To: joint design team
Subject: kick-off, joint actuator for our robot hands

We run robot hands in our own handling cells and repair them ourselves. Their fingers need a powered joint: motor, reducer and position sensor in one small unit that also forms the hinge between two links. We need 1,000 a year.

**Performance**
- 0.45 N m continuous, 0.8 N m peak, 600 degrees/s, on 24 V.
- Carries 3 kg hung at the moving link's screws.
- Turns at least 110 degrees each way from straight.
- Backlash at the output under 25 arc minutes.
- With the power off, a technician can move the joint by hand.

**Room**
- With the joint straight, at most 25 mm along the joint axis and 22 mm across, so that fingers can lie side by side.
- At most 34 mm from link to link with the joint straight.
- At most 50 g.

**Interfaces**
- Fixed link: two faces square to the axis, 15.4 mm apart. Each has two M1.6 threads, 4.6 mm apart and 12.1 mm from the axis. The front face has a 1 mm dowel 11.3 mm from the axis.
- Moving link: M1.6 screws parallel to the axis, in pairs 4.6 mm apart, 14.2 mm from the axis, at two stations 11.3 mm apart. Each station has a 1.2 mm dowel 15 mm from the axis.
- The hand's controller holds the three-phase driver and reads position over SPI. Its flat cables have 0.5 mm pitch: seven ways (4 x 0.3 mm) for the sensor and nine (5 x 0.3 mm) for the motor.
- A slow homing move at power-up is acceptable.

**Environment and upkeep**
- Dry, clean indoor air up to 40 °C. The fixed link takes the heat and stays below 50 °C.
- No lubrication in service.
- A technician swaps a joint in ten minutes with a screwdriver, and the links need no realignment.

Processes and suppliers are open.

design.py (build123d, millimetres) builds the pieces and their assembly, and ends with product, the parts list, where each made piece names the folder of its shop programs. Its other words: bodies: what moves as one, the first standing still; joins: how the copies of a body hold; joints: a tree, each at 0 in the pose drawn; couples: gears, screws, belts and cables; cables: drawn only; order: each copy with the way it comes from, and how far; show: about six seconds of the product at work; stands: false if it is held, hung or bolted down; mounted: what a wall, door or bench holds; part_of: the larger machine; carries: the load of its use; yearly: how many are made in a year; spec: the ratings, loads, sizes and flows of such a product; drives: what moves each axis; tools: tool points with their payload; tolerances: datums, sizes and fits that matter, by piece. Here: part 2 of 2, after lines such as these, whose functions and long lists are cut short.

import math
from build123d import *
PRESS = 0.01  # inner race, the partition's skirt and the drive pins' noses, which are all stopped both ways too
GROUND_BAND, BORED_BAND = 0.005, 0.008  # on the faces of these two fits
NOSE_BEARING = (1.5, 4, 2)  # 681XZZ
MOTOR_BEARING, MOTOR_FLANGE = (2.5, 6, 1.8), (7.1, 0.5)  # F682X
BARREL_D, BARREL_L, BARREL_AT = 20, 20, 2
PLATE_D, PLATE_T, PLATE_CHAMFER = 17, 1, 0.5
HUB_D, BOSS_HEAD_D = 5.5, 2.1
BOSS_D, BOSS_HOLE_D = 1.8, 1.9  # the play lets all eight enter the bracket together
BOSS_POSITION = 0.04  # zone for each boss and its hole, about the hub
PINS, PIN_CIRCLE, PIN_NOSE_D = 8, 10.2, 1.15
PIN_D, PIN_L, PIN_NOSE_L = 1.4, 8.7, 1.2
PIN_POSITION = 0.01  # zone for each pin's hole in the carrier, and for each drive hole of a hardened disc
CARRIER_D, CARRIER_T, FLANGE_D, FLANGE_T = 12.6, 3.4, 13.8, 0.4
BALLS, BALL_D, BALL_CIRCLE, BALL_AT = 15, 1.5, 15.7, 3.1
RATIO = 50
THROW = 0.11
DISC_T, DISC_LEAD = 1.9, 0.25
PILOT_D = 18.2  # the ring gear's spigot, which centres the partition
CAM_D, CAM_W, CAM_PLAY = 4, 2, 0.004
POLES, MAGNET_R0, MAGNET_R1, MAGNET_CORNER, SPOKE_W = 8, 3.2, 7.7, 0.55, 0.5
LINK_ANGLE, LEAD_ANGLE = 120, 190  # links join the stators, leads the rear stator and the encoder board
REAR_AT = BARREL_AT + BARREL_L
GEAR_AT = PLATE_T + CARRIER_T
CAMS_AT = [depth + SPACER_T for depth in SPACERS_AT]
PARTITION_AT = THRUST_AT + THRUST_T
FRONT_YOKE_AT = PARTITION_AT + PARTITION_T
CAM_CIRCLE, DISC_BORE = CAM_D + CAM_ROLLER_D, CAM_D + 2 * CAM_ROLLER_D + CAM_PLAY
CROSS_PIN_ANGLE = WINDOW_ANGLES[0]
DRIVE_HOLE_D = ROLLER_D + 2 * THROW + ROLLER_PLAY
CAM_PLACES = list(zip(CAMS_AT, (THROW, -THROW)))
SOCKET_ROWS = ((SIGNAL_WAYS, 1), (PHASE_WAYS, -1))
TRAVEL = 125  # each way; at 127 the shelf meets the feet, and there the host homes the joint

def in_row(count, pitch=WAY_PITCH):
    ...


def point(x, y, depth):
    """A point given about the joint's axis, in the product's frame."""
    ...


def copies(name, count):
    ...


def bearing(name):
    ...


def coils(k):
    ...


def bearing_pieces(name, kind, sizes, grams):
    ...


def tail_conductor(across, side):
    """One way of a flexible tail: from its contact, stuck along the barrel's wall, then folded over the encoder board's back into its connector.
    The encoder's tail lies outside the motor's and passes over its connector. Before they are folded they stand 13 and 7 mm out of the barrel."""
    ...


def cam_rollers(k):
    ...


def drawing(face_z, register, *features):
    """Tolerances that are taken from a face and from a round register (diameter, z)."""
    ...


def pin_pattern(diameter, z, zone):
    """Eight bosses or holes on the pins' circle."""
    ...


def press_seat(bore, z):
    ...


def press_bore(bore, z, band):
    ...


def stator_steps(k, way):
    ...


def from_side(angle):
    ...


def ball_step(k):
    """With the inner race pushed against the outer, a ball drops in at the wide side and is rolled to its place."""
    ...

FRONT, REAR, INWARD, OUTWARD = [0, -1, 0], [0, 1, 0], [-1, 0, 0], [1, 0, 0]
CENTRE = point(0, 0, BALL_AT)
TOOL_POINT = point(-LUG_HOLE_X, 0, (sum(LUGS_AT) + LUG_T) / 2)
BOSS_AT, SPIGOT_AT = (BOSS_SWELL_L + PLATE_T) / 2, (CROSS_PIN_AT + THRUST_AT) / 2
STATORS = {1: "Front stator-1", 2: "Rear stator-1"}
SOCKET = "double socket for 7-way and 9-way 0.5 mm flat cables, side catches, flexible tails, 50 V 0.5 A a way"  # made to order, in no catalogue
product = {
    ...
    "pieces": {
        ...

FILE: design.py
        "Rotor magnet": {"bought": "NdFeB N48SH sector magnet, 1.4 mm, axially magnetised, epoxy coated", "material": "NdFeB", "finish": "black paint", "grams": 0.17},
        "Encoder magnet": {"bought": "NdFeB ring magnet 3 x 1 x 1, diametrically magnetised", "material": "NdFeB", "finish": "nickel", "grams": 0.05},
        "Socket": {"bought": SOCKET, "material": "PPS-GF40", "finish": "black plastic", "grams": 0.03},
        "Socket contacts": {"bought": SOCKET, "material": "phosphor bronze", "finish": "gold", "grams": 0.006},
        **bearing_pieces("Nose", "681XZZ MC4 greased", NOSE_BEARING, (0.03, 0.11)),
        **bearing_pieces("Motor", "F682X MC4 greased", MOTOR_BEARING, (0.06, 0.18)),
    },
    "bodies": {
        "frame": ["Housing-1"],
        "output": ["Bracket-1", "Carrier-1", "Inner race-1", "Nose bearing outer-1", *copies("Drive pin", PINS),
                   *copies("Roller", PINS), *copies("Spacer ring", 2)],
        "rotor": ["Cam shaft-1", "Rotor-1", "Encoder magnet-1", *copies("Rotor magnet", POLES), "Nose bearing inner-1", "Motor bearing inner-1"],
        "ball set": ["Cage-1", *copies("Ball", BALLS)],
        "front rollers": ["Cam cage-1", *cam_rollers(1)],
        "rear rollers": ["Cam cage-2", *cam_rollers(2)],
        "front disc": ["Cycloid disc-1"],
        "rear disc": ["Cycloid disc-2"],
    },
    "joins": [
        ["Ring gear-1", "Partition-1", "press"],
        ["Seal ring-1", "Ring gear-1", "press"],
        ["Inner race-1", "Carrier-1", "press"],
        ["Cross pin-1", "Ring gear-1", "glue"],
        ["Shield-1", "Ring gear-1", "glue"],
        ["Carrier-1", "Bracket-1", "stake"],
        *[[pin, "Carrier-1", "press"] for pin in copies("Drive pin", PINS)],
        ["Nose bearing outer-1", "Carrier-1", "press"],
        ["Nose bearing inner-1", "Cam shaft-1", "press"],
        ["Motor bearing outer-1", "Partition-1", "press"],
        ["Rotor-1", "Cam shaft-1", "glue"],
        *[[pole, "Rotor-1", "glue"] for pole in copies("Rotor magnet", POLES)],
        ["Encoder magnet-1", "Cam shaft-1", "glue"],
        ["Key pin-1", "Partition-1", "press"],
        ["Key pin-2", "End plate-1", "press"],
        ["End plate-1", "Partition-1", "glue"],
        ["Yoke-1", "Partition-1", "glue"],
        ["Yoke-2", "End plate-1", "glue"],
        *[[f"Insulating film-{k}", piece, "glue"] for k, board in STATORS.items() for piece in (f"Yoke-{k}", board)],
        *[[coil, f"Yoke-{k}", "glue"] for k in STATORS for coil in coils(k)],
        *[[lead, board, "solder"] for k, board in STATORS.items() for lead in (*coils(k), *copies("Phase link", 3))],
        *[[lead, board, "solder"] for board in ("Rear stator-1", "Encoder board-1") for lead in copies("Phase lead", 3)],
        *[[piece, "Housing-1", "glue"] for piece in ("Ring gear-1", "Partition-1", "End plate-1", "Socket-1")],
    ],
    "joints": [
        {"name": "output", "type": "hinge", "on": "frame", "moves": "output", "at": CENTRE, "axis": REAR, "range": [-TRAVEL, TRAVEL]},
        {"name": "rotor", "type": "hinge", "on": "frame", "moves": "rotor", "at": point(0, 0, FRONT_YOKE_AT), "axis": REAR},
        {"name": "ball set", "type": "hinge", "on": "frame", "moves": "ball set", "at": CENTRE, "axis": REAR},
        *[{"name": name, "type": "hinge", "on": "rotor", "moves": name, "at": point(x, 0, depth + CAM_W / 2), "axis": REAR}
          for name, (depth, x) in zip(("front rollers", "rear rollers"), CAM_PLACES)],
        {"name": "front disc", "type": "hinge", "on": "rotor", "moves": "front disc", "at": point(THROW, 0, CAMS_AT[0] + DISC_T / 2), "axis": REAR},
        {"name": "rear disc", "type": "hinge", "on": "rotor", "moves": "rear disc", "at": point(-THROW, 0, CAMS_AT[1] + DISC_T / 2), "axis": REAR},
    ],
    # 50 lobes in 51 teeth: the discs, and the carrier with them, go back one lobe for each turn of the shaft
    "couples": [
        {"follows": "rotor", "drive": "output", "ratio": -RATIO, "between": ["Cycloid disc-1", "Roller-5"]},
        {"follows": "front disc", "drive": "rotor", "ratio": -(RATIO + 1) / RATIO, "between": ["Cycloid disc-1", "Ring gear-1"]},
        {"follows": "rear disc", "drive": "rotor", "ratio": -(RATIO + 1) / RATIO, "between": ["Cycloid disc-2", "Ring gear-1"]},
    ],
    # 348 turns a phase give 20.8 mN m an ampere, at 6.2 ohm when warm. 600 degrees a second is 5000 rpm and 333 Hz, where the yokes (1.3 T) lose 0.2 W.
    # At 50:1 and 75%, 0.45 N m at that speed takes 0.6 A and 19 V and makes 3.5 W of heat; 0.8 N m takes 1.05 A.
    # The heat goes through yokes, partition and end plate to the feet, at 9 K a watt.
    "drives": [{"joint": "output", "by": ["Stator coil-1", "Rotor magnet-1"], "rated": 0.45, "peak": 0.8, "speed": 600, "brake": False}],
    "tools": [{"on": "Bracket-1", "at": TOOL_POINT, "payload_kg": 3}],
    # Rails, both from the host through the socket: motor 24 V, 0.6 A rated and 1.05 A peak, on contacts that bear 1.5 A a phase; logic 3.3 V, 25 mA.
    # Motor: the host's three-phase driver, nine-way slot and tail, connector J2 on the encoder board, a lead, two rear coils, a link, two front coils, star point.
    # Encoder: the host's SPI port, seven-way slot and tail (CAL, MISO, MOSI, SCK, CS, 3.3 V, ground), connector J1, encoder board.
    # It reads the motor's shaft. At each power-up the host runs the shelf against the feet at 30 degrees a second and 0.2 A, and counts the turns from there.
    # There is no brake or fan. The host's stop button cuts the 24 V at its driver, which also limits current, heating and travel.
    "cables": [tail_conductor(y, side) for ways, side in SOCKET_ROWS for y in in_row(ways)],
    # Reducer, motor and encoder are built, soldered and run in the open; only a drive that has passed its test is bonded into the barrel.
    # Lubricant, for life: 0.12 g of lithium-soap synthetic gear grease, NLGI 1 with EP additive, in ball track, teeth, rollers and cam bearings.
    "order": [
        {"put": ["Housing-1"]},
        {"put": ["Socket-1", "Socket contacts-1"], "from": OUTWARD, "travel": 8},  # tails first; they are stuck to the wall and stand out of the rear
        {"group": "drive", "steps": [
            {"put": ["Ring gear-1"]},
            {"group": "hub", "steps": [
                {"put": ["Carrier-1"]},
                {"put": copies("Drive pin", PINS), "from": REAR, "travel": 10},
                {"put": ["Inner race-1"], "from": FRONT, "travel": 8},
            ]},
            {"put": ["@hub"], "from": FRONT, "travel": 12},
            # Both tracks now have their final size: they are gauged, and the balls chosen for 0 to 0.002 of preload
            *[ball_step(k) for k in reversed(range(BALLS))],
            {"put": ["Cage-1"], "from": FRONT, "travel": 8},  # greased
            {"put": ["Shield-1"], "from": FRONT, "travel": 8},
            {"put": ["Seal ring-1"], "from": FRONT, "travel": 8},  # greased, over the bead into its groove
            {"put": ["Bracket-1"], "from": FRONT, "travel": 24},  # riveted with the carrier on an anvil, so that the balls take no load
            {"put": copies("Roller", PINS), "from": REAR, "travel": 20},  # greased
            {"put": ["Spacer ring-1"], "from": REAR, "travel": 20},
            {"put": ["Cycloid disc-1"], "from": REAR, "travel": 20},  # greased; bracket opposite the feet, timing hole 22.5 degrees below them
            {"put": ["Cam cage-1"], "from": REAR, "travel": 20},  # it stands on the carrier, in the disc's bore, with its pockets up
            {"put": cam_rollers(1), "from": REAR, "travel": 20},
            {"put": ["Cam shaft-1"], "from": REAR, "travel": 22},  # its flat toward the feet, its nose in a guide bush; its collar shuts the rollers in
            {"put": ["Spacer ring-2"], "from": REAR, "travel": 20},
            {"put": ["Cycloid disc-2"], "from": REAR, "travel": 20},  # greased; timing hole a quarter turn on
            # Grease sticks these rollers in their pockets, which wrap them
            {"group": "rear roller set", "steps": [{"put": ["Cam cage-2"]}, {"put": cam_rollers(2), "from": FRONT, "travel": 4}]},
            {"put": ["@rear roller set"], "from": REAR, "travel": 20},
            {"group": "motor frame", "steps": [
                {"put": ["Partition-1"]},
                {"put": ["Key pin-1"], "from": FRONT, "travel": 6},
                {"put": bearing("Motor"), "from": FRONT, "travel": 6},
                {"put": ["Thrust washer-1"], "from": FRONT, "travel": 6},
            ]},
            {"put": ["@motor frame"], "from": REAR, "travel": 15},  # its notch over a gauge pin in the cross pin's hole
            {"put": bearing("Nose"), "from": FRONT, "travel": 6},  # a flat punch on both rings and an anvil under the shaft's tail spare the balls
            {"group": "front winding", "steps": [{"put": ["Yoke-1"]}, *stator_steps(1, REAR)]},
            {"put": ["@front winding"], "from": REAR, "travel": 15},
            {"group": "magnet rotor", "steps": [{"put": ["Rotor-1"]}, {"put": copies("Rotor magnet", POLES), "from": REAR, "travel": 5}]},
            {"put": ["@magnet rotor"], "from": REAR, "travel": 15},  # its hub shuts the motor bearing's inner ring against the shaft's shoulder
            {"put": ["Encoder magnet-1"], "from": REAR, "travel": 8},
            {"group": "end shield", "steps": [
                {"put": ["End plate-1"]},
                {"put": ["Key pin-2"], "from": FRONT, "travel": 5},
                {"put": ["Yoke-2"], "from": FRONT, "travel": 5},
                *stator_steps(2, FRONT),
            ]},
            {"put": ["@end shield"], "from": REAR, "travel": 10},
            {"put": ["Encoder board-1"], "from": REAR, "travel": 6},
            {"put": copies("Phase link", 3), "from": from_side(LINK_ANGLE), "travel": 4},
            {"put": copies("Phase lead", 3), "path": [from_side(LEAD_ANGLE), [0, 6, 0]]},  # soldered with the bracket swung aside
        ]},
        {"put": ["@drive"], "from": FRONT, "travel": 24},
        {"put": ["Cross pin-1"], "from": from_side(CROSS_PIN_ANGLE), "travel": 5},
        {"put": ["Rear cover-1"], "from": REAR, "travel": 5},  # once both tails are latched in their connectors
        {"put": copies("Cover screw", 2), "from": REAR, "travel": 5},
    ],
    "show": [
        {"move": {"output": 110}, "seconds": 1.5},
        {"move": {"output": -110}, "seconds": 2.5},
        {"move": {"output": 45}, "seconds": 1.3},
        {"move": {"output": 0}, "seconds": 0.7},
    ],
    "tolerances": {
        "Carrier": drawing(GEAR_AT, (CARRIER_D + PRESS, BALL_AT), *pin_pattern(BOSS_D, BOSS_AT, BOSS_POSITION), *pin_pattern(PIN_D, BALL_AT, PIN_POSITION),
                           press_seat(CARRIER_D, BALL_AT)),
        "Bracket": drawing(PLATE_T, (HUB_D, BOSS_AT), *pin_pattern(BOSS_HOLE_D, BOSS_AT, BOSS_POSITION)),
        "Cycloid disc": drawing(DISC_T, (DISC_BORE, DISC_T / 2), *pin_pattern(DRIVE_HOLE_D, DISC_T / 2, PIN_POSITION)),
        "Inner race": {"features": [press_bore(CARRIER_D, BALL_AT - PLATE_T, GROUND_BAND)]},
        "Ring gear": {"features": [press_seat(PILOT_D, SPIGOT_AT)]},
        "Partition": {"features": [press_bore(PILOT_D, SPIGOT_AT - PARTITION_AT, BORED_BAND)]},
    },
    "carries": [{"on": ["Bracket-1"], "newtons": 30}],
    "stands": False,
    "mounted": ["Housing-1"],
    "part_of": "robot hand",
    "spec": {"grams": 41.6, "volts": 24, "size": [None, REAR_AT, BARREL_D],
             "loads": [{"joint": "output", "newton_metres": 0.8}, {"on": "Bracket-1", "newtons": 56, "way": [0, 0, -1], "at": TOOL_POINT}]},
}
